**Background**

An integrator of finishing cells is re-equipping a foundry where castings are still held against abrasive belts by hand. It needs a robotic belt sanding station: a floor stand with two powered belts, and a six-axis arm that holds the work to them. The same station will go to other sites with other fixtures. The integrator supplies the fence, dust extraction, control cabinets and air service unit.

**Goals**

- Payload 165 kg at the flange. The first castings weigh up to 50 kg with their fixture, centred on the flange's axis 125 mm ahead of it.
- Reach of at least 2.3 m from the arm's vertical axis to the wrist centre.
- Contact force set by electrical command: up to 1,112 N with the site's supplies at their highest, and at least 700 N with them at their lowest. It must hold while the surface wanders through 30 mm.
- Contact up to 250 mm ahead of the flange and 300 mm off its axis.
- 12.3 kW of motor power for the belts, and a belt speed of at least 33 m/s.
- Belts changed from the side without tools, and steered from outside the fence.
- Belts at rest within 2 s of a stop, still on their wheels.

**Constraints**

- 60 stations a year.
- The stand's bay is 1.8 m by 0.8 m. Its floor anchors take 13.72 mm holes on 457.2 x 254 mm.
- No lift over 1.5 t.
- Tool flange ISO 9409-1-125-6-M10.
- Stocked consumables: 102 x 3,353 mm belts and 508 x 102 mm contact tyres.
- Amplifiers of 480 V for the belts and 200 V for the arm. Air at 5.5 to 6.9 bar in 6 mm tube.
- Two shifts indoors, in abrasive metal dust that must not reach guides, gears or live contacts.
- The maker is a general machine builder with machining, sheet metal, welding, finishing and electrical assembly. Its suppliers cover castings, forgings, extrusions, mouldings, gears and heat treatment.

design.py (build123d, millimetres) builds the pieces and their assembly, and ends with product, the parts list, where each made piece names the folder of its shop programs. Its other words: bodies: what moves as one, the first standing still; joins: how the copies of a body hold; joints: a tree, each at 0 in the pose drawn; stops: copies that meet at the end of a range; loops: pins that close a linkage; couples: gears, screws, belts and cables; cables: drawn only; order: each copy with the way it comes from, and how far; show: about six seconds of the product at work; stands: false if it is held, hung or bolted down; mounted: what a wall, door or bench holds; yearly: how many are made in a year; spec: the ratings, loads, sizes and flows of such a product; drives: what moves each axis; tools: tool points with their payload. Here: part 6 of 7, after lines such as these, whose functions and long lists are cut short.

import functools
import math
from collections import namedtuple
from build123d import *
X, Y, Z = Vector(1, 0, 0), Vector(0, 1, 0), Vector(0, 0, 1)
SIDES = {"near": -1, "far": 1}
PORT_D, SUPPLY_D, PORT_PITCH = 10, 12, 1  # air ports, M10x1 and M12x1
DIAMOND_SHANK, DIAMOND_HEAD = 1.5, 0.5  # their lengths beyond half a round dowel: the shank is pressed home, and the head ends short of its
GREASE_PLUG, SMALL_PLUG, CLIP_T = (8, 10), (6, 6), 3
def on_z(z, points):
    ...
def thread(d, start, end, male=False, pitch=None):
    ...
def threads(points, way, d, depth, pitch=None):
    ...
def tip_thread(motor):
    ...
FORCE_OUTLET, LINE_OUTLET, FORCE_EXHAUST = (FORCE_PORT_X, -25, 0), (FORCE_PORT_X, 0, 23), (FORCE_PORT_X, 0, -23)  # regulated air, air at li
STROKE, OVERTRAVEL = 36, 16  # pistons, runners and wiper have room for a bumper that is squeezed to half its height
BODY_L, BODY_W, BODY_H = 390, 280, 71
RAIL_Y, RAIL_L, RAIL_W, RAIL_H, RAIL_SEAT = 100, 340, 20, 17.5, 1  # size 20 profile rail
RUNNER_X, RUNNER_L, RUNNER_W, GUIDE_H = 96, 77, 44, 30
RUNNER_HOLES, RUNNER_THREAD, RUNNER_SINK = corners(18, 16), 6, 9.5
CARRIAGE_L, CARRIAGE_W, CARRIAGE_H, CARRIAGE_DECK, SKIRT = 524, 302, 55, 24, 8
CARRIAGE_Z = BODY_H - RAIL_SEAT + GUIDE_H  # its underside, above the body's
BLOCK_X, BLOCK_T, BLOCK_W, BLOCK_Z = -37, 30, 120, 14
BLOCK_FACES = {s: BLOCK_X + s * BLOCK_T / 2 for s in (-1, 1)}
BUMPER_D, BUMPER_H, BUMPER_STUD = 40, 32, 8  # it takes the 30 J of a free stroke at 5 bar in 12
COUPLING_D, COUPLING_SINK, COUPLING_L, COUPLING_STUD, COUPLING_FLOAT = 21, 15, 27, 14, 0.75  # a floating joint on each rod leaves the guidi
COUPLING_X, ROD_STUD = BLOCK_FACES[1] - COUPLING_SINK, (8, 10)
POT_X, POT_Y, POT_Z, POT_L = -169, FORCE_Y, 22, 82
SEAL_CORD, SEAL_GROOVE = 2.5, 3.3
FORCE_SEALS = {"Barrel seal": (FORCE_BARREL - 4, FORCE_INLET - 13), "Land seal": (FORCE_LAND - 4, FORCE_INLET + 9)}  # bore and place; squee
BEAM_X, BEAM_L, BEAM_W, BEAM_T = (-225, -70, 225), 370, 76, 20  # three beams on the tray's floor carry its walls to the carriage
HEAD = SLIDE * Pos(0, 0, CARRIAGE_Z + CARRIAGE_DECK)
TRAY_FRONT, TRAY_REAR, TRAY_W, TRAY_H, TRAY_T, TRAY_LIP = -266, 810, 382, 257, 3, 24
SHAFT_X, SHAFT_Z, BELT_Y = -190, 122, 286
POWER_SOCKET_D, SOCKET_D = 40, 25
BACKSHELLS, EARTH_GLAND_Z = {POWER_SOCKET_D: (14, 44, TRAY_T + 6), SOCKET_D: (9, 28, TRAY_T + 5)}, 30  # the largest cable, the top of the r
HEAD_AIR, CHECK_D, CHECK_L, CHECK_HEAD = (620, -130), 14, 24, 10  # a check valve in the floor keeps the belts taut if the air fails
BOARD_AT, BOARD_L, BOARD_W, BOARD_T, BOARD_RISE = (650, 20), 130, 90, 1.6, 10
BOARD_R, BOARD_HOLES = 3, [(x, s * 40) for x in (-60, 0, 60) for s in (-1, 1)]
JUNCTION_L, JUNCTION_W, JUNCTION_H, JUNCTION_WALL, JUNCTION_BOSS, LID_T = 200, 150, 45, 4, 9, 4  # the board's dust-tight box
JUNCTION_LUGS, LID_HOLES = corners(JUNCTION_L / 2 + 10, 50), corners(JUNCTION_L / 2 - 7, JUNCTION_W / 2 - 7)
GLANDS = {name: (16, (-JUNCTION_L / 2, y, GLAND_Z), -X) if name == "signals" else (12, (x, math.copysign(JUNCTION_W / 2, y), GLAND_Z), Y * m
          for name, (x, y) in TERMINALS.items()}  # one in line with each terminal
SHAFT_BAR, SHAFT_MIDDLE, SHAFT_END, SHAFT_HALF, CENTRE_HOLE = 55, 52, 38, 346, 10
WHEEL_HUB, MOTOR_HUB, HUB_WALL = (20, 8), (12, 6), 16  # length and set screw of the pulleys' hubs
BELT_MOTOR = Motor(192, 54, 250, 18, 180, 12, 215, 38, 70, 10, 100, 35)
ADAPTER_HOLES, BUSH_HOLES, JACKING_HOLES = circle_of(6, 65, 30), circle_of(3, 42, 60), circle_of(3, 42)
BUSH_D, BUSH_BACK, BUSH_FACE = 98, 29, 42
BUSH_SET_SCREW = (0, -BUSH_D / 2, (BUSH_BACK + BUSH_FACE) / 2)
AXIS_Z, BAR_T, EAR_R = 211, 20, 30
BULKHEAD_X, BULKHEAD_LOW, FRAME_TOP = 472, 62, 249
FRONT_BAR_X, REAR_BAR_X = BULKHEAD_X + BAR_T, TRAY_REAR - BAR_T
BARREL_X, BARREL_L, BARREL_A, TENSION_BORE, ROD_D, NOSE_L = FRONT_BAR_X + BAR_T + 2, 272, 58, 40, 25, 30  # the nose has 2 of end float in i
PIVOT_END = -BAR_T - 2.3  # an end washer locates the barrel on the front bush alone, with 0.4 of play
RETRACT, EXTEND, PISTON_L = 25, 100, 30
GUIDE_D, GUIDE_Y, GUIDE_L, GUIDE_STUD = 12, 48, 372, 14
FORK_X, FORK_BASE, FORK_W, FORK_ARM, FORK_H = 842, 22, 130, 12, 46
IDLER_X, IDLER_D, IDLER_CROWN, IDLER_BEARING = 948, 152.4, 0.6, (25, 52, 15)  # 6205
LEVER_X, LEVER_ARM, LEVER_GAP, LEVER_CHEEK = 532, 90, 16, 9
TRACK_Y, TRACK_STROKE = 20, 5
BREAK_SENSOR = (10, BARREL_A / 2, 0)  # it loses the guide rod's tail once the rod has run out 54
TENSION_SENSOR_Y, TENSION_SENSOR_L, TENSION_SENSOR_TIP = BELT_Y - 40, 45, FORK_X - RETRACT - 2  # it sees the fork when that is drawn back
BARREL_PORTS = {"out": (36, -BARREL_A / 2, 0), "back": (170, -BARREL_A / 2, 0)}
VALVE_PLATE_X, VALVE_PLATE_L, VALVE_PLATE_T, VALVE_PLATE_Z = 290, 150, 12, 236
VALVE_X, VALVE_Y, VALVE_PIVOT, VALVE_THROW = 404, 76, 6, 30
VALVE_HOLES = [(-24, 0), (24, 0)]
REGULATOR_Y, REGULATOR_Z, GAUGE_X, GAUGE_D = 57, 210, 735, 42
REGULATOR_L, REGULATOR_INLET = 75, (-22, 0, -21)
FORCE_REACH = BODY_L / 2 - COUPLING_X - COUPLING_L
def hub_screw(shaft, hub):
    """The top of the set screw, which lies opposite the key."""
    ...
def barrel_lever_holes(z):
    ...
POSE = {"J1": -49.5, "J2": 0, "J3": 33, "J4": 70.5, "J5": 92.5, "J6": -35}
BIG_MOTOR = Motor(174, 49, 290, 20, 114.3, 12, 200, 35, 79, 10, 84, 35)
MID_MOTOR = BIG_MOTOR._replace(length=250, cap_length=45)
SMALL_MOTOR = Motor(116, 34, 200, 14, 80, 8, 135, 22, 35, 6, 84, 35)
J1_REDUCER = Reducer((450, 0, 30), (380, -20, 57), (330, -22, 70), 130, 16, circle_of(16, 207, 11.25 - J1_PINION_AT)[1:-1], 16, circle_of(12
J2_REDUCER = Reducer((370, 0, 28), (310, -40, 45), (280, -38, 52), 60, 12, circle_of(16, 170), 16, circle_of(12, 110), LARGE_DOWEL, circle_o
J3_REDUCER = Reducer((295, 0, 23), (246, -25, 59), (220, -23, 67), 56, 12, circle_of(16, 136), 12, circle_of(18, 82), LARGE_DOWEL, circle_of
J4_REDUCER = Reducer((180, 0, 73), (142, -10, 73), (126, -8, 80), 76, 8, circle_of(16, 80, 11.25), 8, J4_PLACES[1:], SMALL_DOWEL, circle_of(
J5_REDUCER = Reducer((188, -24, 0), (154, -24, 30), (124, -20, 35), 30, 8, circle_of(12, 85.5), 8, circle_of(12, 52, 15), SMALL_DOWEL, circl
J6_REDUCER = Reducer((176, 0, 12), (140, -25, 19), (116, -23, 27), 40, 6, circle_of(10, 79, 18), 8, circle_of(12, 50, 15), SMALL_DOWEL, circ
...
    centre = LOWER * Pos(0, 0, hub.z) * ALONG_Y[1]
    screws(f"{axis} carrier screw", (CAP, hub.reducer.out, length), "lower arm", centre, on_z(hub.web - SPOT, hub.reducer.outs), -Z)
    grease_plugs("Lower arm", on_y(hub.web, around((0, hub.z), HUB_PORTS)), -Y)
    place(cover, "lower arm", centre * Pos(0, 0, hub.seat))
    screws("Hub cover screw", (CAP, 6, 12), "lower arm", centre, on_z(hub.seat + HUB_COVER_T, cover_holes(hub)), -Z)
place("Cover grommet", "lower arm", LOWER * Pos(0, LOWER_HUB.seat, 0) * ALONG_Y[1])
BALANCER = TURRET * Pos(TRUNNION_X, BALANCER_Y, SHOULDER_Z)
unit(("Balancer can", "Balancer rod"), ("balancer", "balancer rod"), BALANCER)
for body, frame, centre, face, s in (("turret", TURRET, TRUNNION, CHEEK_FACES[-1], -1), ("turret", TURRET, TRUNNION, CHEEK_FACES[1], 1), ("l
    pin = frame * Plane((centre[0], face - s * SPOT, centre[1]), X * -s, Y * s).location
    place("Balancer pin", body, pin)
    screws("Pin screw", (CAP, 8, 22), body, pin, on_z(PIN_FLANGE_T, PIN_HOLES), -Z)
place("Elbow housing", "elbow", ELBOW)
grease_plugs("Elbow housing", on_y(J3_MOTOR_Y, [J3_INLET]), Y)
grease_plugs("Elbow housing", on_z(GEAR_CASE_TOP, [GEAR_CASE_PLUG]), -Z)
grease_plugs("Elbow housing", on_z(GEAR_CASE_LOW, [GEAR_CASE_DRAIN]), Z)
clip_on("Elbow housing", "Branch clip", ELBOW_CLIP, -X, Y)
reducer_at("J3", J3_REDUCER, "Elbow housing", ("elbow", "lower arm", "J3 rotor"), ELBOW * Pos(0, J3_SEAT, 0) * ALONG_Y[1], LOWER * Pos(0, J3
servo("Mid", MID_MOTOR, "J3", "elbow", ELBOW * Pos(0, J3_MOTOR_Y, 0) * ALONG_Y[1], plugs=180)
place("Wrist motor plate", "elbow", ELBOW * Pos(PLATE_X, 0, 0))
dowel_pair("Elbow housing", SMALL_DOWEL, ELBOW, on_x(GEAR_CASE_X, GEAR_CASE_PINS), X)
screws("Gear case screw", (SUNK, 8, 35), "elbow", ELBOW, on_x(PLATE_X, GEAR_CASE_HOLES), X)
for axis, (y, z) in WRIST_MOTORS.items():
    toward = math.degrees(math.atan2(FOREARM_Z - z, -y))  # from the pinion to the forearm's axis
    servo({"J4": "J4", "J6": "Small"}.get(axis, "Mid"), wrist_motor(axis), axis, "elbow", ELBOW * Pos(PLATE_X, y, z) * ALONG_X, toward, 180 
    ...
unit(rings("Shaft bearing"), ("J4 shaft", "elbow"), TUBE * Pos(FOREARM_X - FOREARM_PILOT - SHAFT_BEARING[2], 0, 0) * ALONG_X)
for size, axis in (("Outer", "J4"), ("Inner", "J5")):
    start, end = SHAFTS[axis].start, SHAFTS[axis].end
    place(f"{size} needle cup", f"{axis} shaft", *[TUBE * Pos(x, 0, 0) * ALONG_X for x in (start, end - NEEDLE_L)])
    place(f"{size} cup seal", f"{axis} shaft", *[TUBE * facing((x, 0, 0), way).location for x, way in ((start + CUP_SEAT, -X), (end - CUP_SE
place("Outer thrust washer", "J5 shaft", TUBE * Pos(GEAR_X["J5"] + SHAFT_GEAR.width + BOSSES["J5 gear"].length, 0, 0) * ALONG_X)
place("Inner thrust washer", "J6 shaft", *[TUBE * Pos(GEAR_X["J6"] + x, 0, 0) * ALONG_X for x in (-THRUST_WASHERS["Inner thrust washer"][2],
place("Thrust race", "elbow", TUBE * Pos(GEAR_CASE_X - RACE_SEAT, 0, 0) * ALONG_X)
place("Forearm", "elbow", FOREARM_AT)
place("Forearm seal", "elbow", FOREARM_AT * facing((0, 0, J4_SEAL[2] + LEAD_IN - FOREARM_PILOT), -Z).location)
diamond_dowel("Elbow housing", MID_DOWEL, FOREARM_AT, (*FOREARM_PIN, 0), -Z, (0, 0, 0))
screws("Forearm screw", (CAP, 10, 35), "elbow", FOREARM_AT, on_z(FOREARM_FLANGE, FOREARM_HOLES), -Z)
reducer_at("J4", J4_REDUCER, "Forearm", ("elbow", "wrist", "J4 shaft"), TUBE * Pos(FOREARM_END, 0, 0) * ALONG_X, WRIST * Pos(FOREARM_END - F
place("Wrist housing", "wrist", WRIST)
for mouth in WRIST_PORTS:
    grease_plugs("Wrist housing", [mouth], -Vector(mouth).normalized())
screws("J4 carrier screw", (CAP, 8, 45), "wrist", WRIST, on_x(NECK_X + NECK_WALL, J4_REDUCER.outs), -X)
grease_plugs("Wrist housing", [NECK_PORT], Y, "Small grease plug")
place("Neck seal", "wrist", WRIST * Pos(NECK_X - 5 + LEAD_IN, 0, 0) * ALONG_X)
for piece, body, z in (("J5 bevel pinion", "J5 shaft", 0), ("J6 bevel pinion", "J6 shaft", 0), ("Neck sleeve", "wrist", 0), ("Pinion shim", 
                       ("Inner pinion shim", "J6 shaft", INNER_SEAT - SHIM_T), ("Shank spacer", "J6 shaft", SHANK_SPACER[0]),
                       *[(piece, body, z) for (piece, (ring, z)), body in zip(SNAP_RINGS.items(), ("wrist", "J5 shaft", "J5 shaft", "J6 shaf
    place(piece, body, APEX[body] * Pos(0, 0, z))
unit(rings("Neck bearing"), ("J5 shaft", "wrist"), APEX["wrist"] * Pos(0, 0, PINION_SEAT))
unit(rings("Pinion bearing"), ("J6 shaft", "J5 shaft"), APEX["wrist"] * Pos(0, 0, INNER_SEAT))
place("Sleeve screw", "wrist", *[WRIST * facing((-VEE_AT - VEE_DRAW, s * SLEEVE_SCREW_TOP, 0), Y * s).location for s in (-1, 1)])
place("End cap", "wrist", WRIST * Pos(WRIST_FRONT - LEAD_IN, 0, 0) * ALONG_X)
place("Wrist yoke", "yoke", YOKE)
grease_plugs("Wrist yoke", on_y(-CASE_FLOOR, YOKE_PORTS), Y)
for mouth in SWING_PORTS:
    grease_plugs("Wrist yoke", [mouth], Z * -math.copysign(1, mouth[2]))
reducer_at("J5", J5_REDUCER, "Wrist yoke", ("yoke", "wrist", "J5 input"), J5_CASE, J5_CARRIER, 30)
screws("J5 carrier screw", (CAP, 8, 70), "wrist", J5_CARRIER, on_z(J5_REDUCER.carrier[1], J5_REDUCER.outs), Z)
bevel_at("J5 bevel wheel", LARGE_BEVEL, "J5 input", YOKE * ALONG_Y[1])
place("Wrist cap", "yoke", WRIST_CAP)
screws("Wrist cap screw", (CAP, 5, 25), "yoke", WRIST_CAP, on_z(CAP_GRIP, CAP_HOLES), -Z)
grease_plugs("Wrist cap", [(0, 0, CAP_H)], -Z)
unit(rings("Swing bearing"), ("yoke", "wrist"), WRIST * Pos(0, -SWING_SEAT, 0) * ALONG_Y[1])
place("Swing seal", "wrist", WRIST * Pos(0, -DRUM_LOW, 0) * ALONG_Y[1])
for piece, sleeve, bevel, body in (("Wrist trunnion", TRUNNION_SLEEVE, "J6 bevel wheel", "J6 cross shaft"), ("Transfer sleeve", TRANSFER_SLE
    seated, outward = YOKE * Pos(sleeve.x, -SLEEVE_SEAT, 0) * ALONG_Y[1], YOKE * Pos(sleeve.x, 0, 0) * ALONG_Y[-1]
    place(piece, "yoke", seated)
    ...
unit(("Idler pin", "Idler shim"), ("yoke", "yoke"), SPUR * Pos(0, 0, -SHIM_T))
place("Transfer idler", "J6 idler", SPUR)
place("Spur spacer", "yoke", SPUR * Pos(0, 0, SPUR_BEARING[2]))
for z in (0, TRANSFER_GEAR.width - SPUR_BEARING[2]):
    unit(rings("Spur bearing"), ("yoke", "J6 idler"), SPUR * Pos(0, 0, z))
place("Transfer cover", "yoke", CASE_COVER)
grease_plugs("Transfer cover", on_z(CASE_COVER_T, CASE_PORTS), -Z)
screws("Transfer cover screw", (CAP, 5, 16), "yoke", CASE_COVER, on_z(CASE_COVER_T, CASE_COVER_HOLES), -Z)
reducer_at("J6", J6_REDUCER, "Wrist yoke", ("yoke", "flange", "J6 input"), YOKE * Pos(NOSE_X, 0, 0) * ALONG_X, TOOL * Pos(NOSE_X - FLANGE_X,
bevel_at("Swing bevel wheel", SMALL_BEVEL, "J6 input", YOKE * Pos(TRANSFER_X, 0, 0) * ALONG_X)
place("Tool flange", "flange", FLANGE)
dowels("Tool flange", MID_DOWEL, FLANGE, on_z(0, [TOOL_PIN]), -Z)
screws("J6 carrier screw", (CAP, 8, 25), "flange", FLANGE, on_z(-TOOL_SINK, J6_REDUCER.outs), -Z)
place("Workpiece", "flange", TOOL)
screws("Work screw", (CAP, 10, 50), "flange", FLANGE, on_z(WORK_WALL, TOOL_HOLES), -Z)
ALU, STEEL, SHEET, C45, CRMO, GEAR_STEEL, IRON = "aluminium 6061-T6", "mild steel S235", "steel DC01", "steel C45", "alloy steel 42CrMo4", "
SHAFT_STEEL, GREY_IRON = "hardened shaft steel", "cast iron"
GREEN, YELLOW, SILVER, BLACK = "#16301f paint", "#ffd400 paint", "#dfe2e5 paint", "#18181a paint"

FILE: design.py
MADE = [
    (STEEL, GREEN, "Floor plate, Column, Top plate, Front plate"),
    (SHEET, GREEN, "Tray, Top cover"),
    (ALU, "#8b8d88 aluminium", "Slide foot, Slide body, Carriage"),
    (ALU, "#464c45 aluminium", "Bearing plate, Bulkhead, Front bar, Rear bar, Strut, Tracking lever"),
    (ALU, "#6a7066 aluminium", "Idler fork"),
    (ALU, "#a9aaab aluminium", "Wheel disc"),
    (ALU, "aluminium", "Drive block, Floor beam, Motor plate, Motor spacer, Valve plate, Clevis block, Wheel ring, Idler, Idler spacer"),
    (C45, "nickel", "Bearing housing, Hub adapter"),
    (SHAFT_STEEL, "steel", "Guide rod, Idler axle"),
    (CRMO, "steel", "Wheel shaft, J4 shaft, J5 shaft, J6 shaft, Wrist shaft, Idler pin"),
    (C45, "blackened steel", "Balancer pin, Wrist trunnion, Transfer sleeve"),
    (C45, "#b09a48 zinc", "Tool flange"),
    (C45, "steel", "Neck sleeve, Shank spacer, Pinion spacer"),
    (STEEL, "zinc steel", "Cable pipe"),
    (GREY_IRON, YELLOW, "Base, Turret"),
    (IRON, YELLOW, "Lower arm, Elbow housing, Forearm, Wrist housing, Wrist yoke"),
    (STEEL, YELLOW, "Plug plate, Shoulder cover, Elbow cover, Transfer cover"),
    (STEEL, BLACK, "Wrist motor plate"),
    (ALU, YELLOW, "Wrist cap"),
    (GEAR_STEEL, "steel", "J1 gear, J1 pinion, Shaft pinion, J6 pinion, J4 gear, J5 gear, J6 gear, Transfer gear, Transfer idler"),
    ("FR4", "green plastic", "Junction board"),
]
pieces = {name: {"folder": name.lower().replace(" ", "_"), "material": material, "finish": finish} for material, finish, names in MADE for name in names.split(", ")}

pieces["Guide rod"]["threads"] = [thread(8, (0, 0, 4), (0, 0, 14), True)]
pieces["Idler fork"]["threads"] = threads([(0, GUIDE_Y, 0)], X, 8, 15)


def buy(name, *parts, **shared):
    """One bought thing; each part is a piece's name, or that and its own words."""
    for part in parts:
        piece, own = (part, {}) if isinstance(part, str) else part
        pieces[piece] = {"bought": name, **shared, **own}


def male(d, length, pitch=None, start=0):
    return [thread(d, (0, 0, start), (0, 0, start - length), True, pitch)]


# Cap screws are of class 12.9; those on wheels, pulleys and pinions, and all set screws, go in with medium thread locker.
# Cut edges that neither a program nor the barrel breaks, those of the castings too, are broken 0.3 by hand before the coat.
# The joint faces of the arm's grease rooms, and the plugs in them, take an anaerobic sealant. Each room is filled through one plug's hole, and vents through another.
PAINTED_OVER = ("Forearm screw", "J4 case screw", "J6 case screw", "Hub cover screw", "Wrist cap screw", "Transfer cover screw", "Pin screw")
for piece, (kind, d, length) in SCREWS.items():
    if kind == FLANGED:
        buy(f"hexagon flange screw DIN 6921 M{d}x{length}", piece, material="steel", finish="#d9d4a0 steel", threads=male(d, length))
    else:
        buy(f"{kind} M{d}x{length}", piece, finish=YELLOW if piece in PAINTED_OVER else "zinc steel" if piece == "Adapter screw" else "blackened steel")
buy("ISO4032 M10", "Slot nut", finish="blackened steel")
buy("ISO4026 M6x30", "Bush set screw", finish="blackened steel")
for piece, (d, length) in (("Grease plug", GREASE_PLUG), ("Small grease plug", SMALL_PLUG)):
    buy(f"ISO4026 M{d}x{length}", piece, finish=YELLOW)
for (d, length), piece in DOWELS.items():
    buy(f"ISO2338 {d}x{length}", piece, finish="steel")
for (d, length), piece in DIAMOND_DOWELS.items():
    buy(f"diamond locating pin {d}x{length + DIAMOND_SHANK + DIAMOND_HEAD:g}, hardened, shank p6, head e8", piece, material="bearing steel 100Cr6", finish="steel")
for piece, d, length in (("Wheel pulley screw", WHEEL_HUB[1], HUB_WALL), ("Motor pulley screw", MOTOR_HUB[1], HUB_WALL)):
    buy(f"ISO4026 M{d}x{length}", piece, finish="blackened steel")
buy("ISO7089 M10", "Slot washer", "Tray washer", finish="blackened steel")
buy("ISO4035 M8x1", "Sensor nut", finish="nickel")
buy("CLINCH M6", "Clinch nut", finish="zinc steel")
for piece, (bore, z) in FORCE_SEALS.items():
    buy(f"ORING {bore}x{SEAL_CORD}", piece, material="rubber NBR", finish="black rubber")
buy("wave spring washer 84 x 74, 4.5 free, 500 N at 2", "Wave washer", material="spring steel", finish="blackened steel", grams=12)
for piece, (d, thickness, screw) in (("End washer", END_WASHER), ("Pinion washer", PINION_WASHERS[MID_MOTOR.shaft]), ("Small pinion washer", PINION_WASHERS[SMALL_MOTOR.shaft])):
    buy(f"countersunk end washer GN 184, {d} for M{screw}", piece, material="steel", finish="blackened steel")
for piece, size in THRUST_WASHERS.items():
    buy("sintered bronze thrust washer {} x {} x {}".format(*size), piece, material="phosphor bronze", finish="bronze")
buy("hardened thrust race LS2035", "Thrust race", material="bearing steel 100Cr6", finish="steel")
for piece, (bore, outside, thickness) in SHIMS.items():
    buy(f"shim ring {bore:.0f} x {outside} x {thickness}, in steps of 0.05", piece, material="steel", finish="steel")
for piece, shoulder in (("Lever pin", LEVER_GAP + LEVER_CHEEK), ("Actuator pin", LEVER_GAP)):
    buy(f"shoulder screw ISO 7379 8x{shoulder} M6", piece, material="steel", finish="steel", threads=male(6, 11, start=-shoulder))
for piece, d, height in (("Power socket nut", POWER_SOCKET_D, 6), ("Socket nut", SOCKET_D, 5)):
    buy(f"lock nut M{d}x1.5", piece, material="brass", finish="nickel", threads=[thread(d, (0, 0, 0), (0, 0, height), pitch=1.5)])
for piece, d, glands in (("Power backshell", POWER_SOCKET_D, "glands for 14 and 4"), ("Socket backshell", SOCKET_D, "a gland for 9")):
    buy(f"sealed backshell M{d}x1.5, IP67, with {glands}", piece, material="aluminium", finish="nickel", threads=[thread(d, (0, 0, BACKSHELLS[d][2]), (0, 0, 18), pitch=1.5)])
buy("panel nut M16x1.5", "Regulator nut", material="brass", finish="nickel", threads=[thread(16, (0, 0, 0), (0, 0, 6), pitch=1.5)])
for piece, d, insert, grams in (("Power socket", POWER_SOCKET_D, "3 poles and earth, 630 V 70 A", 240), ("Resolver socket", SOCKET_D, "9 poles, 150 V 7 A", 90), ("Signal socket", SOCKET_D, "12 poles, 150 V 7 A", 90)):
    buy(f"keyed circular panel socket, M{d} thread, {insert}", piece, material="brass", finish="nickel", grams=grams, threads=male(d, 16, 1.5))
for piece, insert in (("Motor socket", "6 poles of 100 A, 6 of 16 A, and earth"), ("Wrist socket", "3 poles of 70 A, 9 of 40 A, 12 of 10 A, and earth"), ("Encoder socket", "64 poles of 10 A")):
    buy(f"heavy-duty bulkhead socket size 24B, coded, IP65 when plugged, with flange gasket, {insert}", piece, material="aluminium", finish="#85888c paint", grams=380)  # potted at the back once wired
buy("M12 panel socket, 4 poles", "Sensor socket", material="brass", finish="nickel", threads=male(12, 10))
buy("hexagon spacer M3x10, male and female", "Board spacer", material="brass", finish="nickel", threads=[*male(3, 5), thread(3, (0, 0, BOARD_RISE), (0, 0, BOARD_RISE - 7))])
buy(f"die-cast box {JUNCTION_L} x {JUNCTION_W} x {JUNCTION_H}, IP66, with lugs, tapped for glands and spacers", "Junction box", material="aluminium", finish=BLACK, threads=[
    *threads(on_z(JUNCTION_H, LID_HOLES), -Z, 4, 12), *threads(on_z(JUNCTION_BOSS, BOARD_HOLES), -Z, 3, 7), *[each for d, mouth, way in GLANDS.values() for each in threads([mouth], -way, d, JUNCTION_WALL, 1.5)]])
buy(f"clear lid {JUNCTION_L} x {JUNCTION_W} with gasket, IP66", "Junction lid", material="PC", finish="clear")
buy("GLAND M16", "Signal gland")
buy("GLAND M12", "Gland")
buy("open grommet 24", "Grommet", material="rubber NBR", finish="black rubber")

buy("sleeve grommet 70 x 20", "Harness grommet", material="rubber NBR", finish="black rubber")
buy(f"open grommet {COVER_HOLE_D}", "Cover grommet", material="rubber NBR", finish="black rubber")
buy(f"bell-mouth bushing {PIPE_BORE}, polyurethane", "Pipe liner", material="rubber", finish="black rubber")
for piece, d in CLIP_SIZES.items():
    buy(f"rubber-lined cable clamp DIN 3016, {d} x 20", piece, material="steel", finish="black rubber", grams=d)
for name, piece, d in (("elbow", "Air elbow", PORT_D), ("elbow", "Supply elbow", SUPPLY_D), ("elbow with exhaust throttle", "Cylinder elbow", PORT_D), ("elbow with a 0.8 orifice", "Purge elbow", PORT_D), ("Y branch", "Air branch", PORT_D)):
    buy(f"push-in {name}, M{d}x{PORT_PITCH} with sealing ring, for 6 mm tube", piece, material="brass", finish="nickel", threads=male(d, 6, PORT_PITCH))
buy(f"rubber buffer {BUMPER_D} x {BUMPER_H} with M{BUMPER_STUD} stud, 57 J at half its height", "Bumper", material="rubber CR", finish="black rubber", threads=male(BUMPER_STUD, 12))
buy("parallel key DIN 6885 A 10x8x50", "Wheel key", material="steel", finish="steel")
buy("parallel key DIN 6885 A 16x10x45", "Pulley key", material="steel", finish="steel")
buy("parallel key DIN 6885 A 6x6x14", "Gear key", material="steel", finish="steel")
buy("crimp ring terminal M6, 6 mm2", "Earth lug", material="copper", finish="tin")
buy("serrated lock washer DIN 6798 A6.4", "Earth lock washer", material="steel", finish="zinc steel")
buy("flanged bronze bush 20x26x22", "Pivot bush", material="phosphor bronze", finish="bronze")
buy("flanged bronze bush 38x46x22", "Nose bush", material="phosphor bronze", finish="bronze")
buy("needle cup bearing HK4020", "Outer needle cup", material="bearing steel 100Cr6", finish="steel")
buy("needle cup bearing HK2020", "Inner needle cup", material="bearing steel 100Cr6", finish="steel")
buy("radial shaft seal 95x120x12", "Pipe seal", material="rubber NBR", finish="black rubber")
for piece, size in {**CUP_SEALS, "Forearm seal": J4_SEAL, "Neck seal": NECK_SEAL, "Swing seal": SWING_SEAL}.items():
    buy("radial shaft seal {}x{}x{}, FKM".format(*size) + ", with dust lip" * (piece == "Swing seal"), piece, material="rubber FKM", finish="black rubber")
for piece, (ring, z) in SNAP_RINGS.items():
    buy(f"snap ring {'SB' if ring.inside else 'SW'} {ring.d}", piece, material="spring steel", finish="blackened steel", flexible=True)
buy("cone-point set screw ISO 4027 M{}x{}".format(*SLEEVE_SCREW), "Sleeve screw", material="steel", finish="blackened steel", threads=male(SLEEVE_SCREW[0], SLEEVE_SCREW[1] - 2.5))
buy(f"straight compression union M{GREASE_PLUG[0]} with sealing ring, for 8 mm tube", "Drain union", material="brass", finish="nickel", threads=male(GREASE_PLUG[0], 8))
buy("rubber-covered steel sealing cap {} x {}".format(*END_CAP), "End cap", material="rubber NBR", finish=YELLOW)
for name, number in (("Main", 6209), ("Shaft", 6012), ("Transfer", 61904)):
    buy(f"sealed ball bearing {number}-2RS", *rings(f"{name} bearing"), material="bearing steel 100Cr6", finish="steel")
for name, number in (("Swing", 61911), ("Neck", 61912), ("Pinion", 61906)):
    buy(f"open ball bearing {number}", *rings(f"{name} bearing"), material="bearing steel 100Cr6", finish="steel")
for name, number in (("Idler", 6205), ("Spur", 6001)):
    buy(f"BEARING {number}", *rings(f"{name} bearing"))
buy("electro-pneumatic regulator 0.05-9 bar, 24 V 3 W, 0-10 V command and monitor, with M12 supply socket, display and a line-pressure port; it vents its outlet without power", "Force regulator", material="aluminium", finish=SILVER, grams=560,
    threads=[*threads([FORCE_OUTLET], Y, PORT_D, 8, PORT_PITCH), *threads([LINE_OUTLET], -Z, PORT_D, 8, PORT_PITCH), *threads([FORCE_EXHAUST], Z, PORT_D, 8, PORT_PITCH)])
buy(f"exhaust silencer M{PORT_D}x{PORT_PITCH}, porous polyethylene", "Silencer", material="HDPE", finish="#d8d4d4 plastic", threads=male(PORT_D, 6, PORT_PITCH))
buy(f"push-in bulkhead check valve M{CHECK_D}x1 with release button, 10 bar, for 6 mm tube", "Check valve", material="brass", finish="nickel", threads=male(CHECK_D, CHECK_L, 1))
buy(f"lock nut M{CHECK_D}x1", "Check valve nut", material="brass", finish="nickel", threads=[thread(CHECK_D, (0, 0, 0), (0, 0, 4), pitch=1)])
buy(f"profile rail linear guide size 20, {RAIL_L} long, two ball blocks", ("Rail", {"grams": 750}), ("Runner", {"grams": 300, "threads": threads(on_z(GUIDE_H, RUNNER_HOLES), -Z, 5, RUNNER_THREAD)}), material="bearing steel 100Cr6", finish="steel")
buy(f"low-friction single-acting air cylinder 32.5 bore x {STROKE + 2 * OVERTRAVEL}, 7 bar", ("Force cylinder", {"grams": 370}), ("Force piston", {"grams": 150, "threads": male(*ROD_STUD, start=-FORCE_REACH)}), material="stainless steel 304", finish="stainless steel")
buy(f"floating rod coupling M{ROD_STUD[0]} on an M10 stud, {COUPLING_FLOAT} mm and 5 degrees each way, 2 kN",
    ("Coupling shell", {"threads": male(10, COUPLING_STUD)}), ("Coupling nut", {"threads": threads([(0, 0, COUPLING_L)], -Z, ROD_STUD[0], ROD_STUD[1] + 2)}), material="steel", finish="zinc steel")
buy("linear potentiometer 70 mm, 10 kOhm, 0-10 V", ("Potentiometer", {"grams": 70}), ("Wiper", {"grams": 15, "threads": [thread(4, (BLOCK_FACES[-1], POT_Y, POT_Z), (BLOCK_FACES[-1] + 8, POT_Y, POT_Z), True)]}), material="aluminium", finish="aluminium")
buy("AC servo motor 480 V 12.3 kW, 56 N m at 2100 rpm, with resolver and thermal switch", ("Belt motor stator", {"grams": 26000, "finish": BLACK}), ("Belt motor rotor", {"grams": 11000, "finish": "steel"}), ("Belt motor resolver", {"grams": 700, "finish": BLACK}), material="steel")
buy("timing pulley HTD 8M, 54 teeth, keyed bore 52", "Wheel pulley", material="steel", finish="zinc steel", grams=4200, threads=threads([hub_screw(SHAFT_MIDDLE, WHEEL_HUB)], X, WHEEL_HUB[1], HUB_WALL))
buy("timing pulley HTD 8M, 36 teeth, flanged, keyed bore 38", "Motor pulley", material="steel", finish="zinc steel", grams=1900, threads=threads([hub_screw(BELT_MOTOR.shaft, MOTOR_HUB)], X, MOTOR_HUB[1], HUB_WALL))
buy("toothed belt 888-8M-36, corded polyurethane", "Drive belt", material="rubber", finish="black rubber", grams=160)
buy("abrasive cloth belt 102 x 3353", "Sanding belt", material="fabric", finish="#7d3236 paint", inside="#40312b paint", grams=400)
buy("contact wheel tyre 508 x 102, rubber 50 Shore A on an aluminium rim", ("Tyre rim", {"material": "aluminium", "finish": SILVER}), ("Tyre tread", {"material": "rubber", "finish": "#d3d6d9 rubber"}))
buy("split taper bush QD SK, bore 38", "Taper bush", material="cast iron", finish="steel", threads=[*threads([BUSH_SET_SCREW], Y, 6, (BUSH_D - SHAFT_END) / 2), *threads(on_z(BUSH_BACK, JACKING_HOLES), Z, 8, BUSH_FACE - BUSH_BACK)])
buy("guided double-acting air cylinder 40 bore x 125, 7 bar, pivot mounted, with a scraper and a seal at both ends of the guide's bore",
    ("Tension barrel", {"material": "aluminium", "finish": "#6a7066 aluminium", "grams": 2000, "threads": [
        *threads(barrel_lever_holes(BARREL_A / 2), -Z, 6, 13), *threads(barrel_lever_holes(-BARREL_A / 2), Z, 6, 13),
        *threads([BREAK_SENSOR], -Y, 8, 7), *threads([(PIVOT_END, 0, 0)], X, 5, 14), *threads(BARREL_PORTS.values(), Y, PORT_D, 7, PORT_PITCH)]}),
    ("Tension piston", {"material": "steel", "finish": "chrome", "grams": 800, "threads": threads([(FORK_X - BARREL_X, 0, 0)], -X, 12, 24)}),
    ("Guide seal", {"material": "rubber NBR", "finish": "black rubber"}))
buy("inductive button sensor on an M8 stud, range 3, 24 V PNP", "Break sensor", material="brass", finish="nickel", threads=male(8, 6))
buy("inductive sensor M8x1 x 45, range 4 on all metals, 24 V PNP", "Tension sensor", material="brass", finish="nickel", threads=male(8, TENSION_SENSOR_L, 1))
buy("linear actuator 24 V 15 W, 400 N, self-locking lead screw, with limit switches", ("Tracking actuator", {"grams": 650, "finish": "aluminium"}), ("Tracking ram", {"grams": 150, "finish": "stainless steel"}), material="aluminium")
buy("5/2 hand lever air valve with detent, push-in ports and silencers, 10 bar", ("Lever valve", {"grams": 220, "finish": "aluminium", "threads": threads(on_z(0, VALVE_HOLES), -Z, 4, 11)}), ("Valve lever", {"grams": 50, "finish": "black plastic"}), material="aluminium")
buy("panel air regulator 0.5-7 bar with locking knob",
    ("Regulator", {"grams": 220, "finish": "aluminium", "threads": [thread(16, (BAR_T - 2, 0, 0), (32, 0, 0), True, 1.5), *threads([(GAUGE_X - REAR_BAR_X, 0, 21)], -Z, PORT_D, 10, PORT_PITCH), *threads([REGULATOR_INLET], Z, PORT_D, 8, PORT_PITCH)]}),
    ("Regulator spindle", {"grams": 15, "finish": "steel"}), ("Regulator knob", {"grams": 20, "finish": "white plastic"}), material="aluminium")
buy("pressure gauge 42, 0-10 bar", "Gauge", material="brass", finish="white plastic", grams=70, threads=male(PORT_D, 8, PORT_PITCH))
buy("battery box, four C cells, 6 V, for the encoders", "Battery box", material="ABS", finish="black plastic", grams=380)
buy(f"spring balancer, 12 kN and 60 N a mm over a stroke of {BALANCER_STROKE}, with spherical bushes", ("Balancer can", {"grams": 52000, "finish": YELLOW}), ("Balancer rod", {"grams": 11000, "finish": "chrome"}), material="steel")
buy("finned aluminium casting, the customer's workpiece", "Workpiece", material="aluminium A356", finish="#6f6d70 aluminium", prop=True)
for size, rating, grams in (("Big", "5.5 kW, 30 N m at 38 A, up to 4000 rpm", (22000, 9000, 3500, 600)), ("Mid", "4.5 kW, 22 N m at 33 A, up to 4800 rpm", (17000, 7000, 3000, 600)),
                            ("J4", "4.5 kW, 22 N m at 33 A, up to 4800 rpm, brake torque 8 to 10.5 N m", (17000, 7000, 3000, 600)), ("Small", "2.5 kW, 8 N m at 10 A, up to 4000 rpm", (6000, 2400, 1200, 500))):
    buy(f"AC servo motor 200 V {rating}, with brake, shaft seal and absolute encoder", *[(piece, {"grams": g, "finish": "steel" if "rotor" in piece else BLACK}) for piece, g in zip(motor_pieces(size), grams)], material="steel")
for size, servo_motor in (("Belt", BELT_MOTOR), ("Big", BIG_MOTOR), ("Mid", MID_MOTOR), ("J4", MID_MOTOR), ("Small", SMALL_MOTOR)):
    pieces[f"{size} motor rotor"]["threads"] = threads([(0, 0, servo_motor.shaft_length)], -Z, tip_thread(servo_motor), 18)
RATIO = {"J1": 48, "J2": 217, "J3": 257, "J4": 81, "J5": 75, "J6": 61}
for axis, reducer, grams in (("J1", J1_REDUCER, (33000, 42000, 4000)), ("J2", J2_REDUCER, (18000, 38000, 1500)), ("J3", J3_REDUCER, (13000, 22500, 1500)),
                             ("J4", J4_REDUCER, (6500, 6000, 700)), ("J5", J5_REDUCER, (3900, 4200, 450)), ("J6", J6_REDUCER, (2500, 3700, 500))):
    finish = YELLOW if axis in WRIST_MOTORS else "#4a3510 steel"
    tapped_holes = (threads(on_z(reducer.flange[1], CAP_HOLES), Z, 5, 12) if axis == "J5" else [each for mouth, way in case_ports(reducer) for each in threads([mouth], way, reducer.ports[0][0], 14)],
                    [] if axis == "J5" else threads(on_z(reducer.carrier[2], reducer.outs), -Z, reducer.out, out_depth(reducer)),
                    threads([input_tip(reducer)], -Z if axis == "J5" else Z, 5, 14) if axis in ("J5", "J6") else [])
    buy(f"cycloidal reducer {reducer.flange[0]}, {RATIO[axis]}:1, with its angular bearings and seals",
        *[(piece, {"grams": g, "finish": "steel" if "input" in piece else finish, "threads": holes}) for piece, g, holes in zip(reducer_pieces(axis), grams, tapped_holes)], material="steel")
# Spiral bevel teeth take a gear cutter's own machines: each pair comes hardened, lapped together and marked with its mounting distances
for name, bevel in (("J5", LARGE_BEVEL), ("J6", SMALL_BEVEL), ("Swing", SMALL_BEVEL)):
    buy(f"lapped spiral bevel pair of the {name} gearbox, module {bevel.module}, {bevel.teeth}:{bevel.teeth} teeth, cut to drawing", f"{name} bevel pinion", f"{name} bevel wheel", material=GEAR_STEEL, finish="steel")

def copies(*names, body=None):
    return [f"{name}-{k + 1}" for name in names for k, (on, at) in enumerate(PLACES[name]) if body in (None, on)]


def one(name, body):
    return copies(name, body=body)[0]


def where(copy):
    name, _, number = copy.rpartition("-")
    return PLACES[name][int(number) - 1]


def point(frame, p=(0, 0, 0)):
    return [round(v, 3) for v in (frame * Pos(*p)).position]


def heading(frame, way):
    return [round(v, 6) for v in (frame * Pos(way)).position - frame.position]


bodies = {"floor": []}
for name in PLACES:
    for copy in copies(name):
        bodies.setdefault(where(copy)[0], []).append(copy)


def joint(name, kind, on, moves, frame, way, span=None, **more):
    return {"name": name, "type": kind, "on": on, "moves": moves, "at": point(frame), "axis": heading(frame, way), **({"range": list(span)} if span else {}), **more}


def spinner(body, on, copy):
    return joint(body, "hinge", on, body, where(copy)[1], Z)


def from_pose(axis, low, high):
    return low - POSE[axis], high - POSE[axis]


joints = [
    joint("compliance", "slide", "floor", "head", HEAD, X, (-STROKE / 2, STROKE / 2), after={"J1": -10}),
    joint("wheels", "hinge", "head", "wheels", WHEEL_AXIS, -Y),
    spinner("belt rotor", "head", "Belt motor rotor-1"),
    joint("J1", "hinge", "floor", "turret", TURRET, Z, from_pose("J1", -180, 180)),
    joint("J2", "hinge", "turret", "lower arm", LOWER, Y, from_pose("J2", -60, 76)),
    joint("J3", "hinge", "lower arm", "elbow", ELBOW, Y, from_pose("J3", -180, 79)),
    joint("J4", "hinge", "elbow", "wrist", WRIST, X, from_pose("J4", -360, 360)),
    joint("J5", "hinge", "wrist", "yoke", YOKE, Y, from_pose("J5", -125, 125)),
    joint("J6", "hinge", "yoke", "flange", TOOL, X, from_pose("J6", -360, 360)),
    joint("balancer", "hinge", "turret", "balancer", BALANCER, Y),
    joint("balancer rod", "slide", "balancer", "balancer rod", BALANCER, X),
    spinner("J1 gear", "turret", "J1 gear-1"),
    *[spinner(f"{axis} rotor", on, one(f"{size} motor rotor", f"{axis} rotor")) for axis, on, size in (("J1", "turret", "Mid"), ("J2", "turret", "Big"), ("J3", "elbow", "Mid"), ("J4", "elbow", "J4"), ("J5", "elbow", "Mid"), ("J6", "elbow", "Small"))],
    *[spinner(f"{axis} shaft", "elbow", f"{axis} shaft-1") for axis in WRIST_MOTORS],
    spinner("J5 input", "yoke", "J5 reducer input-1"),
    spinner("J6 cross shaft", "yoke", "Wrist shaft-1"),
    spinner("J6 transfer", "yoke", "Wrist shaft-2"),
    spinner("J6 idler", "yoke", "Transfer idler-1"),
    spinner("J6 input", "yoke", "J6 reducer input-1"),
]
loops = [{"between": ["balancer rod", "lower arm"], "at": point(LOWER, (-CRANK, BALANCER_Y, 0)), "axis": heading(LOWER, Y)}]


def through_unit(follows, drive, ratio, a, b):
    return {"follows": follows, "drive": drive, "ratio": ratio, "between": [a, b], "unit": True}


def through_teeth(follows, drive, own, other, a, b, sense=-1):
    return {"follows": follows, "drive": drive, "ratio": sense * other.teeth / own.teeth, "between": [a, b]}


# The shafts of J5 and J6 also turn with J4 and J5, by one turn for each of theirs; the couples leave this to the controller
couples = [
    {"follows": "belt rotor", "drive": "wheels", "between": ["Motor pulley-1", "Wheel pulley-1"], "belt": "Drive belt-1"},
    *[through_unit(follows, axis, RATIO[axis], f"{axis} reducer input-1", f"{axis} reducer carrier-1")
      for axis, follows in (("J1", "J1 gear"), ("J2", "J2 rotor"), ("J3", "J3 rotor"), ("J4", "J4 shaft"), ("J5", "J5 input"), ("J6", "J6 input"))],
    through_teeth("J1 rotor", "J1 gear", J1_PINION, J1_GEAR, "J1 pinion-1", "J1 gear-1", 1),
    through_teeth("J4 rotor", "J4 shaft", SHAFT_PINION, SHAFT_GEAR, "Shaft pinion-1", "J4 gear-1"),
    through_unit("J5 shaft", "J5 input", 1, "J5 bevel pinion-1", "J5 bevel wheel-1"),
    through_teeth("J5 rotor", "J5 shaft", SHAFT_PINION, SHAFT_GEAR, "Shaft pinion-2", "J5 gear-1"),
    through_unit("J6 transfer", "J6 input", -1, "Swing bevel pinion-1", "Swing bevel wheel-1"),
    through_teeth("J6 idler", "J6 transfer", TRANSFER_GEAR, TRANSFER_GEAR, "Transfer idler-1", "Transfer gear-2"),
    through_teeth("J6 cross shaft", "J6 idler", TRANSFER_GEAR, TRANSFER_GEAR, "Transfer gear-1", "Transfer idler-1"),
    through_unit("J6 shaft", "J6 cross shaft", 1, "J6 bevel pinion-1", "J6 bevel wheel-1"),
    through_teeth("J6 rotor", "J6 shaft", J6_PINION, J6_GEAR, "J6 pinion-1", "J6 gear-1"),
]


def servo_drive(axis, size, number, rated, peak, speed, **more):
    return {"joint": axis, "by": [f"{size} motor stator-{number}", f"{size} motor rotor-{number}"], "rated": rated, "peak": peak, "speed": speed, "brake": True, **more}


# The controller limits the peaks. At full reach and payload, J2 carries 9 kN m, of which the balancer takes 5.8; J3 carries 4.4 with the load at the wrist's full moment.
drives = [
    {"joint": "compliance", "by": ["Force cylinder-1", "Force piston-1"], "rated": 830, "peak": 1112, "speed": 100},  # both cylinders together, and toward the work only; 5 bar is always to be had, and the peak takes 6.7 of a line at 6.9
    {"joint": "wheels", "by": ["Belt motor stator-1", "Belt motor rotor-1"], "rated": 84, "peak": 168, "speed": 8400},
    servo_drive("J1", "Mid", 1, 3200, 9000, 110),
    servo_drive("J2", "Big", 1, 5200, 13000, 110),
    servo_drive("J3", "Mid", 2, 4520, 9300, 110),
    servo_drive("J4", "J4", 1, 921, 1700, 150),  # the screws of its carrier hold 2050
    servo_drive("J5", "Mid", 3, 921, 1750, 150, **{"with": "J4"}),
    servo_drive("J6", "Small", 1, 461, 1100, 220, **{"with": "J5"}),  # and with J4
]
stops = [{"joint": "compliance", "at": -STROKE / 2, "between": ["Bumper-1", "Slide body-1"]}, {"joint": "compliance", "at": STROKE / 2, "between": ["Bumper-2", "Slide body-1"]}]
for k, (side, s) in enumerate(SIDES.items(), 1):
    axis, actuator = HEAD * Pos(LEVER_X, s * BELT_Y, AXIS_Z), HEAD * Pos(LEVER_X, s * TRACK_Y, AXIS_Z - LEVER_ARM)
    joints += [
        joint(f"{side} tilt", "hinge", "head", f"{side} cylinder", axis, X),
        joint(f"{side} actuator", "hinge", "head", f"{side} actuator", actuator, X),
        joint(f"{side} tracking", "slide", f"{side} actuator", f"{side} ram", actuator, Y * s, (-TRACK_STROKE, TRACK_STROKE)),
        joint(f"{side} tension", "slide", f"{side} cylinder", f"{side} fork", axis, X, (-RETRACT, EXTEND)),
        joint(f"{side} idler", "hinge", f"{side} fork", f"{side} idler", where(f"Idler-{k}")[1], Z * -s),
        joint(f"{side} pressure", "hinge", "head", f"{side} knob", where(f"Regulator spindle-{k}")[1], Z, holds_by=[f"Regulator spindle-{k}", f"Regulator-{k}"]),
        joint(f"{side} lever", "hinge", "head", f"{side} lever", where(f"Valve lever-{k}")[1], Y, (-VALVE_THROW, 0), holds_by=[f"Valve lever-{k}", f"Lever valve-{k}"]),
    ]
    loops.append({"between": [f"{side} ram", f"{side} cylinder"], "at": point(axis, (0, 0, -LEVER_ARM)), "axis": [1, 0, 0]})
    couples.append({"follows": f"{side} idler", "drive": "wheels", "between": [f"Idler-{k}", f"Tyre tread-{k}"], "belt": f"Sanding belt-{k}"})
    drives += [{"joint": f"{side} tracking", "by": [f"Tracking actuator-{k}", f"Tracking ram-{k}"], "rated": 400, "peak": 600, "speed": 5, "brake": True},
               {"joint": f"{side} tension", "by": [f"Tension barrel-{k}", f"Tension piston-{k}"], "rated": 750, "peak": 860, "speed": 150}]


def inner(name):
    return copies(f"{name} bearing inner ring")


def outer(name):
    return copies(f"{name} bearing outer ring")


def pairs(kind, first, second):
    """Joins copy to copy; a single copy on the second side takes them all."""
    first, second = (copies(side) if isinstance(side, str) else side for side in (first, second))
    return [[a, second[k * len(second) // len(first)], kind] for k, a in enumerate(first)]


joins = [
    *pairs("weld", ["Floor plate-1", "Top plate-1"], "Column"),
    *pairs("glue", "Cable pipe", "Base"), *pairs("glue", "J4 gear", "J4 shaft"), *pairs("glue", "J5 gear", "J5 shaft"),
    *[join for first, second in (
        (inner("Main"), "Wheel shaft"), (outer("Idler"), "Idler"), ("Pivot bush", "Front bar"), ("Nose bush", "Rear bar"), ("Regulator knob", "Regulator spindle"),
        ("Guide seal", "Tension barrel"), ("Pipe seal", "Turret"), ("Pipe liner", "Cable pipe"), ("Harness grommet", "Lower arm"), (copies("End cap", "Neck seal", "Swing seal"), "Wrist housing"), ("Forearm seal", "Forearm"),
        (copies("Clinch nut", body="head"), "Tray"), (copies("Clinch nut", body="floor"), "Plug plate"),
        (inner("Shaft"), "J4 shaft"), (inner("Neck"), "J5 bevel pinion"), ("Outer cup seal", "J4 shaft"), ("Inner cup seal", "J5 shaft"), ("Outer needle cup", "J4 shaft"), ("Inner needle cup", "J5 shaft"),
        (inner("Pinion"), "J6 bevel pinion"), (outer("Pinion"), "J5 bevel pinion"), (inner("Transfer"), "Wrist shaft"), (outer("Swing"), "Wrist housing"), (outer("Spur"), "Transfer idler"), ("Idler pin", "Wrist yoke"),
        *[(batch, host) for host, batches in FITTINGS.items() for batch in batches if "dowel" in batch[0]],
        # these go together hot, as shrink fits
        ("J1 gear", "J1 reducer input"), ("J6 gear", "J6 shaft"), ("J5 bevel wheel", "J5 reducer input"), ("Swing bevel wheel", "J6 reducer input"),
        (copies("J6 bevel wheel", "Swing bevel pinion"), "Wrist shaft"), ("Transfer gear", "Wrist shaft"),
    ) for join in pairs("press", first, second)],
]


def named(what):
    """Copies from a list of pieces, copies and groups."""
    return [copy for name in what.split(", ") for copy in (copies(name) if name in PLACES else [name])]


def put(what, frame=None, way=None, travel=0, **more):
    return [{"put": named(what), **({"from": heading(frame, way), "travel": travel} if frame else {}), **more}]


def fit(what, travel, sense=1):
    """Each copy comes along its own axis."""
    ways = {}
    for copy in named(what):
        ways.setdefault(tuple(round(v, 4) + 0 for v in heading(where(copy)[1], Z * sense)), []).append(copy)
    return [{"put": batch, "from": heading(where(batch[0])[1], Z * sense), "travel": travel} for batch in ways.values()]


def screw_in(what):
    return [step for name in what.split(", ") for step in fit(name, SCREWS[name if name in SCREWS else name.rpartition("-")[0]][2] + 2)]


def share(name, k, parts=2):
    """The k-th of equal shares of a piece's copies."""
    every = copies(name)
    return ", ".join(every[(k - 1) * len(every) // parts : k * len(every) // parts])


def screw_share(name, k, parts=2):
    return fit(share(name, k, parts), SCREWS[name][2] + 2)


def key_in(body, k=1):
    key = copies("Gear key", body=body)[k - 1]
    return put(key, where(key)[1], X, 6)


def fittings(*hosts):
    return [step for host in hosts for batch in FITTINGS.get(host, []) for step in fit(", ".join(batch), 15)]


def group(name, steps, frame, way, travel, **more):
    return [{"group": name, "steps": steps}, *put(f"@{name}", frame, way, travel, **more)]


def bearing(name, k=1):
    return ", ".join(f"{ring}-{k}" for ring in rings(f"{name} bearing"))


def motor(size, k):
    return ", ".join(f"{piece}-{k}" for piece in motor_pieces(size))


def gearing(axis):
    return ", ".join(reducer_pieces(axis))


def earthing(k):
    return [*fit(f"Earth lock washer-{k}", 5), *fit(f"Earth lug-{k}", 5), *screw_in(f"Earth screw-{k}")]


def end_screwed(body, k=1):
    return [*fit(copies("End washer", body=body)[k - 1], 5), *screw_in(copies("End screw", body=body)[k - 1])]


def bevel_on(piece, body):
    key = one("Gear key", body)
    return [*fit(one("Wheel shim", body), 20, -1), *put(key, path=[heading(where(key)[1], way) for way in (X * 5, Z * -20)]), *fit(piece, 22, -1), *end_screwed(body)]


def reducer_in(axis, frame, way, travel, *more):
    """It takes its dowels and plugs, and its gear, on the bench."""
    return [*group(f"{axis} gearing", [*put(gearing(axis)), *fittings(*reducer_pieces(axis)), *more], frame, way, travel), *screw_in(f"{axis} case screw")]


def pinion_screwed(axis):
    washer, screw = (copies(f"Pinion {what}", f"Small pinion {what}", body=f"{axis} rotor")[0] for what in ("washer", "screw"))
    return [*fit(washer, 60), *fit(screw, 80)]


def pinion_pack():
    """Both bevel pinions are pressed, shimmed and secured on the bench."""
    sleeve = group("neck sleeve", [*put("Neck sleeve"), *put(bearing("Neck"), WRIST, X, 20), *put("Neck bore ring", WRIST, X, 6)], WRIST, -X, 150)
    inner = group("inner pinion", [*put("J6 bevel pinion"), *put("Inner pinion shim", WRIST, -X, 125)], WRIST, X, 130)
    return [*put("J5 bevel pinion"), *put(bearing("Pinion"), WRIST, X, 20), *put("Pinion bore ring", WRIST, X, 10), *sleeve, *put("Neck shaft ring", WRIST, -X, 130),
            *inner, *put("Shank spacer", WRIST, -X, 150), *put("Shank ring", WRIST, -X, 45), *put("Pinion shim", WRIST, -X, 115)]


def sleeve_in(k, sleeve, bevel, body):
    """A sleeve takes its shaft, bearings and bevel gear on the bench."""
    shaft = group(f"wrist shaft {k}", [*put(f"Wrist shaft-{k}"), *put(bearing("Transfer", 2 * k), YOKE, -Y, 32)], YOKE, -Y, 75)
    return group(f"sleeve {k}", [*put(sleeve), *shaft, *put(bearing("Transfer", 2 * k - 1), YOKE, Y, 30), *bevel_on(bevel, body)], YOKE, -Y, 110)


def beam_in(k, way, travel):
    parts = len(BEAM_X)
    return [*put(f"Floor beam-{k}", HERE, way, travel), *fit(share("Tray washer", k, parts), 5), *screw_share("Tray screw", k, parts), *screw_share("Beam screw", k, parts)]


def each_side(steps):
    return [step for k, s in enumerate(SIDES.values(), 1) for step in steps(k, s)]


UNDER_RUNNERS = [screw for screw in copies("Rail screw") if abs(abs(point(where(screw)[1])[0]) - RUNNER_X) < RUNNER_L / 2]
slide_order = [
    *put("Floor plate", HERE, Z, 20), *put("Column", HERE, Z, 20), *put("Top plate", HERE, Z, 20),
    *put("Force regulator", HERE, X, 20), *screw_in("Force regulator screw"), *fit("Air elbow-1, Air branch-1, Silencer", 10),
    *group("slide body", [*put("Slide body"), *fittings("Slide body"), *put("Slide foot", HERE, -Z, 20), *screw_in("Body screw")], HERE, Z, 20), *screw_in("Foot screw"),
    *each_side(lambda k, s: put(f"Rail-{k}, {share('Runner', k)}", HERE, Z, GUIDE_H + 5)),
    *screw_in(", ".join(screw for screw in copies("Rail screw") if screw not in UNDER_RUNNERS)),
    *put(", ".join(UNDER_RUNNERS), HERE, Z, 22, aside={runner: [math.copysign(55, -point(where(runner)[1])[0]), 0, 0] for runner in copies("Runner")}),
    *group("drive block", [*put("Drive block"), *each_side(lambda k, s: put(f"Coupling shell-{k}, Coupling nut-{k}", HERE, X, BLOCK_T)), *fit("Bumper", 15), *put("Potentiometer, Wiper", HERE, -X, 12)], HERE, Z, CARRIAGE_Z),
    *screw_in("Potentiometer screw"), *fit("Sensor socket, Supply elbow, Purge elbow", 12),
    *each_side(lambda k, s: group(f"cartridge {k}", [*put(f"Force cylinder-{k}, Force piston-{k}"), *put(f"Land seal-{k}, Barrel seal-{k}", in_place="opened")], HERE, X, BODY_L)), *screw_in("Cylinder screw"),
    *put("Carriage", HERE, Z, CARRIAGE_H), *screw_in("Runner screw, Block screw"),
]
head_order = [
    *group("tray", [*put("Tray"), *fit(", ".join(copies("Clinch nut", body="head")), 5)], HERE, Z, 20), *beam_in(2, -X, 260), *beam_in(1, -X, 100),
    *each_side(lambda k, s: put(f"Bearing plate-{k}", HERE, Y * s, 20)), *screw_in("Plate screw"),
    *group("belt motor", [
        *put("Motor plate"), *put("Motor spacer", HERE, -Y, 20), *screw_in("Spacer screw"),
        *put("Belt motor stator, Belt motor rotor, Belt motor resolver", HERE, Y, 80), *screw_in("Belt motor screw"), *put("Motor pulley", HERE, -Y, 80), *fit("Motor pulley screw", 20)], HERE, X, TRAY_REAR + 40),
    *fit("Slot washer", 5), *screw_in("Mount screw, Slot screw"), *fit("Slot nut", 15), *beam_in(3, X, TRAY_REAR),
    *put("Wheel pulley", HERE, -X, 160), *put("Drive belt", in_place="threaded"),
    *group("wheel shaft", [*put("Wheel shaft"), *put("Pulley key", HERE, X, 12)], HERE, Y, 2 * SHAFT_HALF),
    *each_side(lambda k, s: put(bearing("Main", k), HERE, Y * s, 160)), *fit("Wave washer", 160), *fit("Bearing housing", 170), *screw_in("Housing screw"), *fit("Wheel pulley screw", 20),
    *fit("Power socket, Resolver socket, Signal socket", 20), *fit("Power socket nut, Socket nut", 20), *fit("Power backshell, Socket backshell", 12), *earthing(1),
    *fit("Check valve", CHECK_L + 2), *fit("Check valve nut", CHECK_L),
    *group("valves", [*put("Valve plate"), *each_side(lambda k, s: put(f"Lever valve-{k}, Valve lever-{k}", HERE, -Z, 110)), *screw_in("Valve screw")], HERE, X, TRAY_REAR - VALVE_PLATE_X + 5),
    *group("bulkhead", [*put("Bulkhead"), *put("Clevis block", HERE, X, 10), *screw_in("Clevis screw")], HERE, X, TRAY_REAR - BULKHEAD_X + 5),
    *group("front bar", [*put("Front bar"), *fit("Pivot bush", BAR_T + 2)], HERE, Z, 90), *screw_in("Front bar screw"),
    *fit("Grommet", 10), *group("junction box", [
        *put("Junction box"), *fit("Signal gland, Gland, Board spacer", 10), *put("Junction board", HERE, Z, JUNCTION_H), *screw_in("Board screw"), *fit("Junction lid", 5), *screw_in("Lid screw")],
        HERE, X, TRAY_REAR - BULKHEAD_X), *screw_in("Box screw"),
    *each_side(lambda k, s: put(f"Tracking actuator-{k}, Tracking ram-{k}", HERE, Y * s, 220)), *fit("Actuator pin", 25),
    *each_side(lambda k, s: group(f"cylinder {k}", [
        *put(f"Tension barrel-{k}, Tension piston-{k}, {share('Guide seal', k)}"), *fit(f"Break sensor-{k}, {share('Cylinder elbow', k)}", 10), *put(f"Tracking lever-{k}", HERE, -Z, 10), *screw_share("Lever screw", k)],
        HERE, X, 40, turn={"at": point(HEAD, (0, s * BELT_Y, AXIS_Z)), "axis": [s, 0, 0], "angle": 30})), *end_screwed("near cylinder"), *end_screwed("far cylinder"), *fit("Lever pin", 32),
    *put("Strut", HERE, X, 50), *screw_in("Side screw"),
    *group("rear bar", [*put("Rear bar"), *fit("Nose bush", BAR_T + 2), *each_side(lambda k, s: put(f"Regulator-{k}, Regulator spindle-{k}", HERE, -X, 55)),
                        *fit("Regulator nut", 35), *fit("Regulator knob", 15), *fit("Gauge, Air branch-2, Air elbow-2", 10), *fit("Tension sensor", TENSION_SENSOR_L), *fit("Sensor nut", 10)], HERE, X, 130), *screw_in("Rear bar screw"),
    *each_side(lambda k, s: group(f"fork {k}", [*put(f"Idler fork-{k}"), *put(f"Guide rod-{k}", HERE, -X, 16)], HERE, X, GUIDE_L)), *screw_in("Rod screw"),
    *each_side(lambda k, s: group(f"idler {k}", [
        *put(f"Idler-{k}"), *put(bearing("Idler", 2 * k - 1), HERE, Y * s, 45), *put(bearing("Idler", 2 * k), HERE, Y * -s, 45), *put(f"Idler axle-{k}", HERE, Y * s, FORK_W), *fit(share("Idler spacer", k), 45)],
        HERE, X, IDLER_D / 2 + 5)), *screw_in("Axle screw"),
    *put("Front plate", HERE, -X, 20), *screw_in("Front screw"), *put("Top cover", HERE, Z, 90), *screw_in("Cover screw"),
    *put("Wheel key", HERE, X, 12),

    *each_side(lambda k, s: [
        *group(f"wheel {k}", [*put(f"Wheel disc-{k}"), *put(f"Hub adapter-{k}", HERE, Y * s, 35), *screw_share("Adapter screw", k), *put(f"Taper bush-{k}", HERE, Y * s, 45), *screw_share("Bush screw", k)], HERE, Y * s, 90), *fit(f"Bush set screw-{k}", 32),
        *put(f"Tyre rim-{k}, Tyre tread-{k}", HERE, Y * s, 120), *put(f"Wheel ring-{k}", HERE, Y * s, 60), *fit(share("Tyre screw", k), 300), *put(f"Sanding belt-{k}", HERE, Y * s, 130)]),
]
arm_order = [
    # J1 is put together upside down, where a driver reaches its screws from above; the crane then turns it over by the eyebolts
    *group("J1", [
        *put("Turret"), *fittings("Turret"), *put("Pipe seal", TURRET, -Z, 90), *reducer_in("J1", TURRET, -Z, 70, *put("J1 gear", TURRET, Z, 35)),
        *group("base", [*put("Base"), *put("Cable pipe", BASE, Z, 120), *fittings("Base")], BASE, -Z, 180), *screw_in("J1 carrier screw"), *fit("Pipe liner", 30)], BASE, Z, 20),
    *group("plug plate", [*put("Plug plate"), *fit(one("Clinch nut", "floor"), 5), *earthing(2), *fit(", ".join([*ARM_SOCKETS, "Battery box"]), 20), *screw_in("Socket screw, Battery screw")], BASE, -X, 25),
    *fit(", ".join(copies("Earth lock washer")[2:]), 5), *screw_in("Plug plate screw"),
    *group("J1 motor", [*put(motor("Mid", 1)), *put("J1 pinion", TURRET, -Z, 80), *pinion_screwed("J1")], TURRET, Z, 145), *screw_in("J1 motor screw"),
    *reducer_in("J2", TURRET, Y, 110), *put(motor("Big", 1), TURRET, -Y, 150), *screw_in("J2 motor screw"),
    *put("Lower arm", TURRET, Y, 300), *screw_in("J2 carrier screw"), *fittings("Lower arm"), *put("Shoulder cover", LOWER, Y, 10), *fit("Cover grommet", 10), *fit("Harness grommet", 30, -1),
    *put("Balancer can, Balancer rod", TURRET, Z, 200), *fit("Balancer pin", PIN_L + 2), *screw_in("Pin screw"),
    *group("elbow", [*put("Elbow housing"), *fittings("Elbow housing"), *reducer_in("J3", ELBOW, Y, 70)], ELBOW, -Y, 20),
    *screw_in("J3 carrier screw"), *put("Elbow cover", LOWER, Y, 10), *screw_in("Hub cover screw"), *put(motor("Mid", 2), ELBOW, -Y, 350), *screw_in("J3 motor screw"),
    *group("J4 shaft", [*put("J4 shaft"), *key_in("J4 shaft"), *fit("Outer cup seal", 30), *put("J4 gear, Outer needle cup-1", ELBOW, -X, 30), *put("Outer needle cup-2", ELBOW, X, 25)], ELBOW, -X, 900),
    *put(bearing("Shaft"), ELBOW, X, 800),  # it is pressed over its last 18 only, while the gear is backed from the rear
    *group("J5 shaft", [*put("J5 shaft"), *key_in("J5 shaft"), *fit("Inner cup seal", 30), *put("J5 gear, Inner needle cup-1", ELBOW, -X, 25), *put("Inner needle cup-2", ELBOW, X, 25), *put("Outer thrust washer", ELBOW, X, 900)], ELBOW, -X, 950),
    *group("J6 shaft", [*put("J6 shaft"), *key_in("J6 shaft"), *put("J6 gear", ELBOW, -X, 30), *put("Inner thrust washer-1", ELBOW, -X, 10), *put("Inner thrust washer-2", ELBOW, X, 965)], ELBOW, -X, 985),
    *put("Thrust race", ELBOW, -X, 10), *put("Wrist motor plate", ELBOW, -X, 20), *screw_in("Gear case screw"),
    *[step for axis, size, k, pinion in (("J4", "J4", 1, "Shaft pinion-1"), ("J5", "Mid", 3, "Shaft pinion-2"), ("J6", "Small", 1, "J6 pinion-1"))
      for step in (*group(f"{axis} motor", [*put(motor(size, k)), *[step for spacer in copies("Pinion spacer", body=f"{axis} rotor") for step in fit(spacer, 80)], *put(pinion, ELBOW, X, 50), *pinion_screwed(axis)], ELBOW, -X, 90),
                   *screw_in(f"{axis} motor screw"))],
    *group("forearm", [*put("Forearm"), *fit("Forearm seal", 15)], ELBOW, X, 895), *screw_in("Forearm screw"), *fittings("Forearm"), *key_in("J4 shaft", 2), *reducer_in("J4", ELBOW, X, 175),
    *group("wrist housing", [*put("Wrist housing"), *fit("Neck seal", 12, -1), *fittings("Wrist housing")], WRIST, X, 100), *screw_in("J4 carrier screw"),
    # The pack slides in by hand: the spline of J6 meets its shaft 10 before that of J5, and each pinion is turned until it drops in
    *group("pinions", pinion_pack(), WRIST, X, 260), *fit("Sleeve screw", 14), *fit("End cap", 15), *put(bearing("Swing"), WRIST, -Y, 25), *fit("Swing seal", 10, -1),
    *put("Wrist yoke", YOKE, X, 170), *fittings("Wrist yoke"), *reducer_in("J5", YOKE, Y, 85, *bevel_on("J5 bevel wheel", "J5 input")), *screw_in("J5 carrier screw"),
    *put("Wrist cap", YOKE, Y, 30), *screw_in("Wrist cap screw"), *fittings("Wrist cap"),
    *sleeve_in(1, "Wrist trunnion", "J6 bevel wheel", "J6 cross shaft"), *sleeve_in(2, "Transfer sleeve", "Swing bevel pinion", "J6 transfer"), *screw_in("Trunnion screw"),
    *key_in("J6 cross shaft", 2), *key_in("J6 transfer", 2), *put("Transfer gear", YOKE, -Y, 30), *end_screwed("J6 cross shaft", 2), *end_screwed("J6 transfer", 2),
    *group("spur idler", [*put("Idler pin"), *fit(bearing("Spur", 2), 25, -1), *fit("Spur spacer", 23, -1), *fit("Transfer idler", 32, -1), *fit(bearing("Spur", 1), 15, -1), *fit("Idler shim", 15, -1)], YOKE, -Y, 40),
    *put("Transfer cover", YOKE, -Y, 10), *screw_in("Transfer cover screw"), *fittings("Transfer cover"),
    *reducer_in("J6", YOKE, X, 45, *bevel_on("Swing bevel wheel", "J6 input")), *put("Tool flange", TOOL, X, 15), *screw_in("J6 carrier screw"), *fittings("Tool flange"),
    *put("Workpiece", TOOL, X, 15), *fit("Work screw", 240),
]


def via(body, frame, *stations):
    """Points of a cable on one body; each is a place and the way the cable runs there."""
    return [[body, point(frame, tuple(p)), heading(frame, Vector(way).normalized())] for p, way in stations]
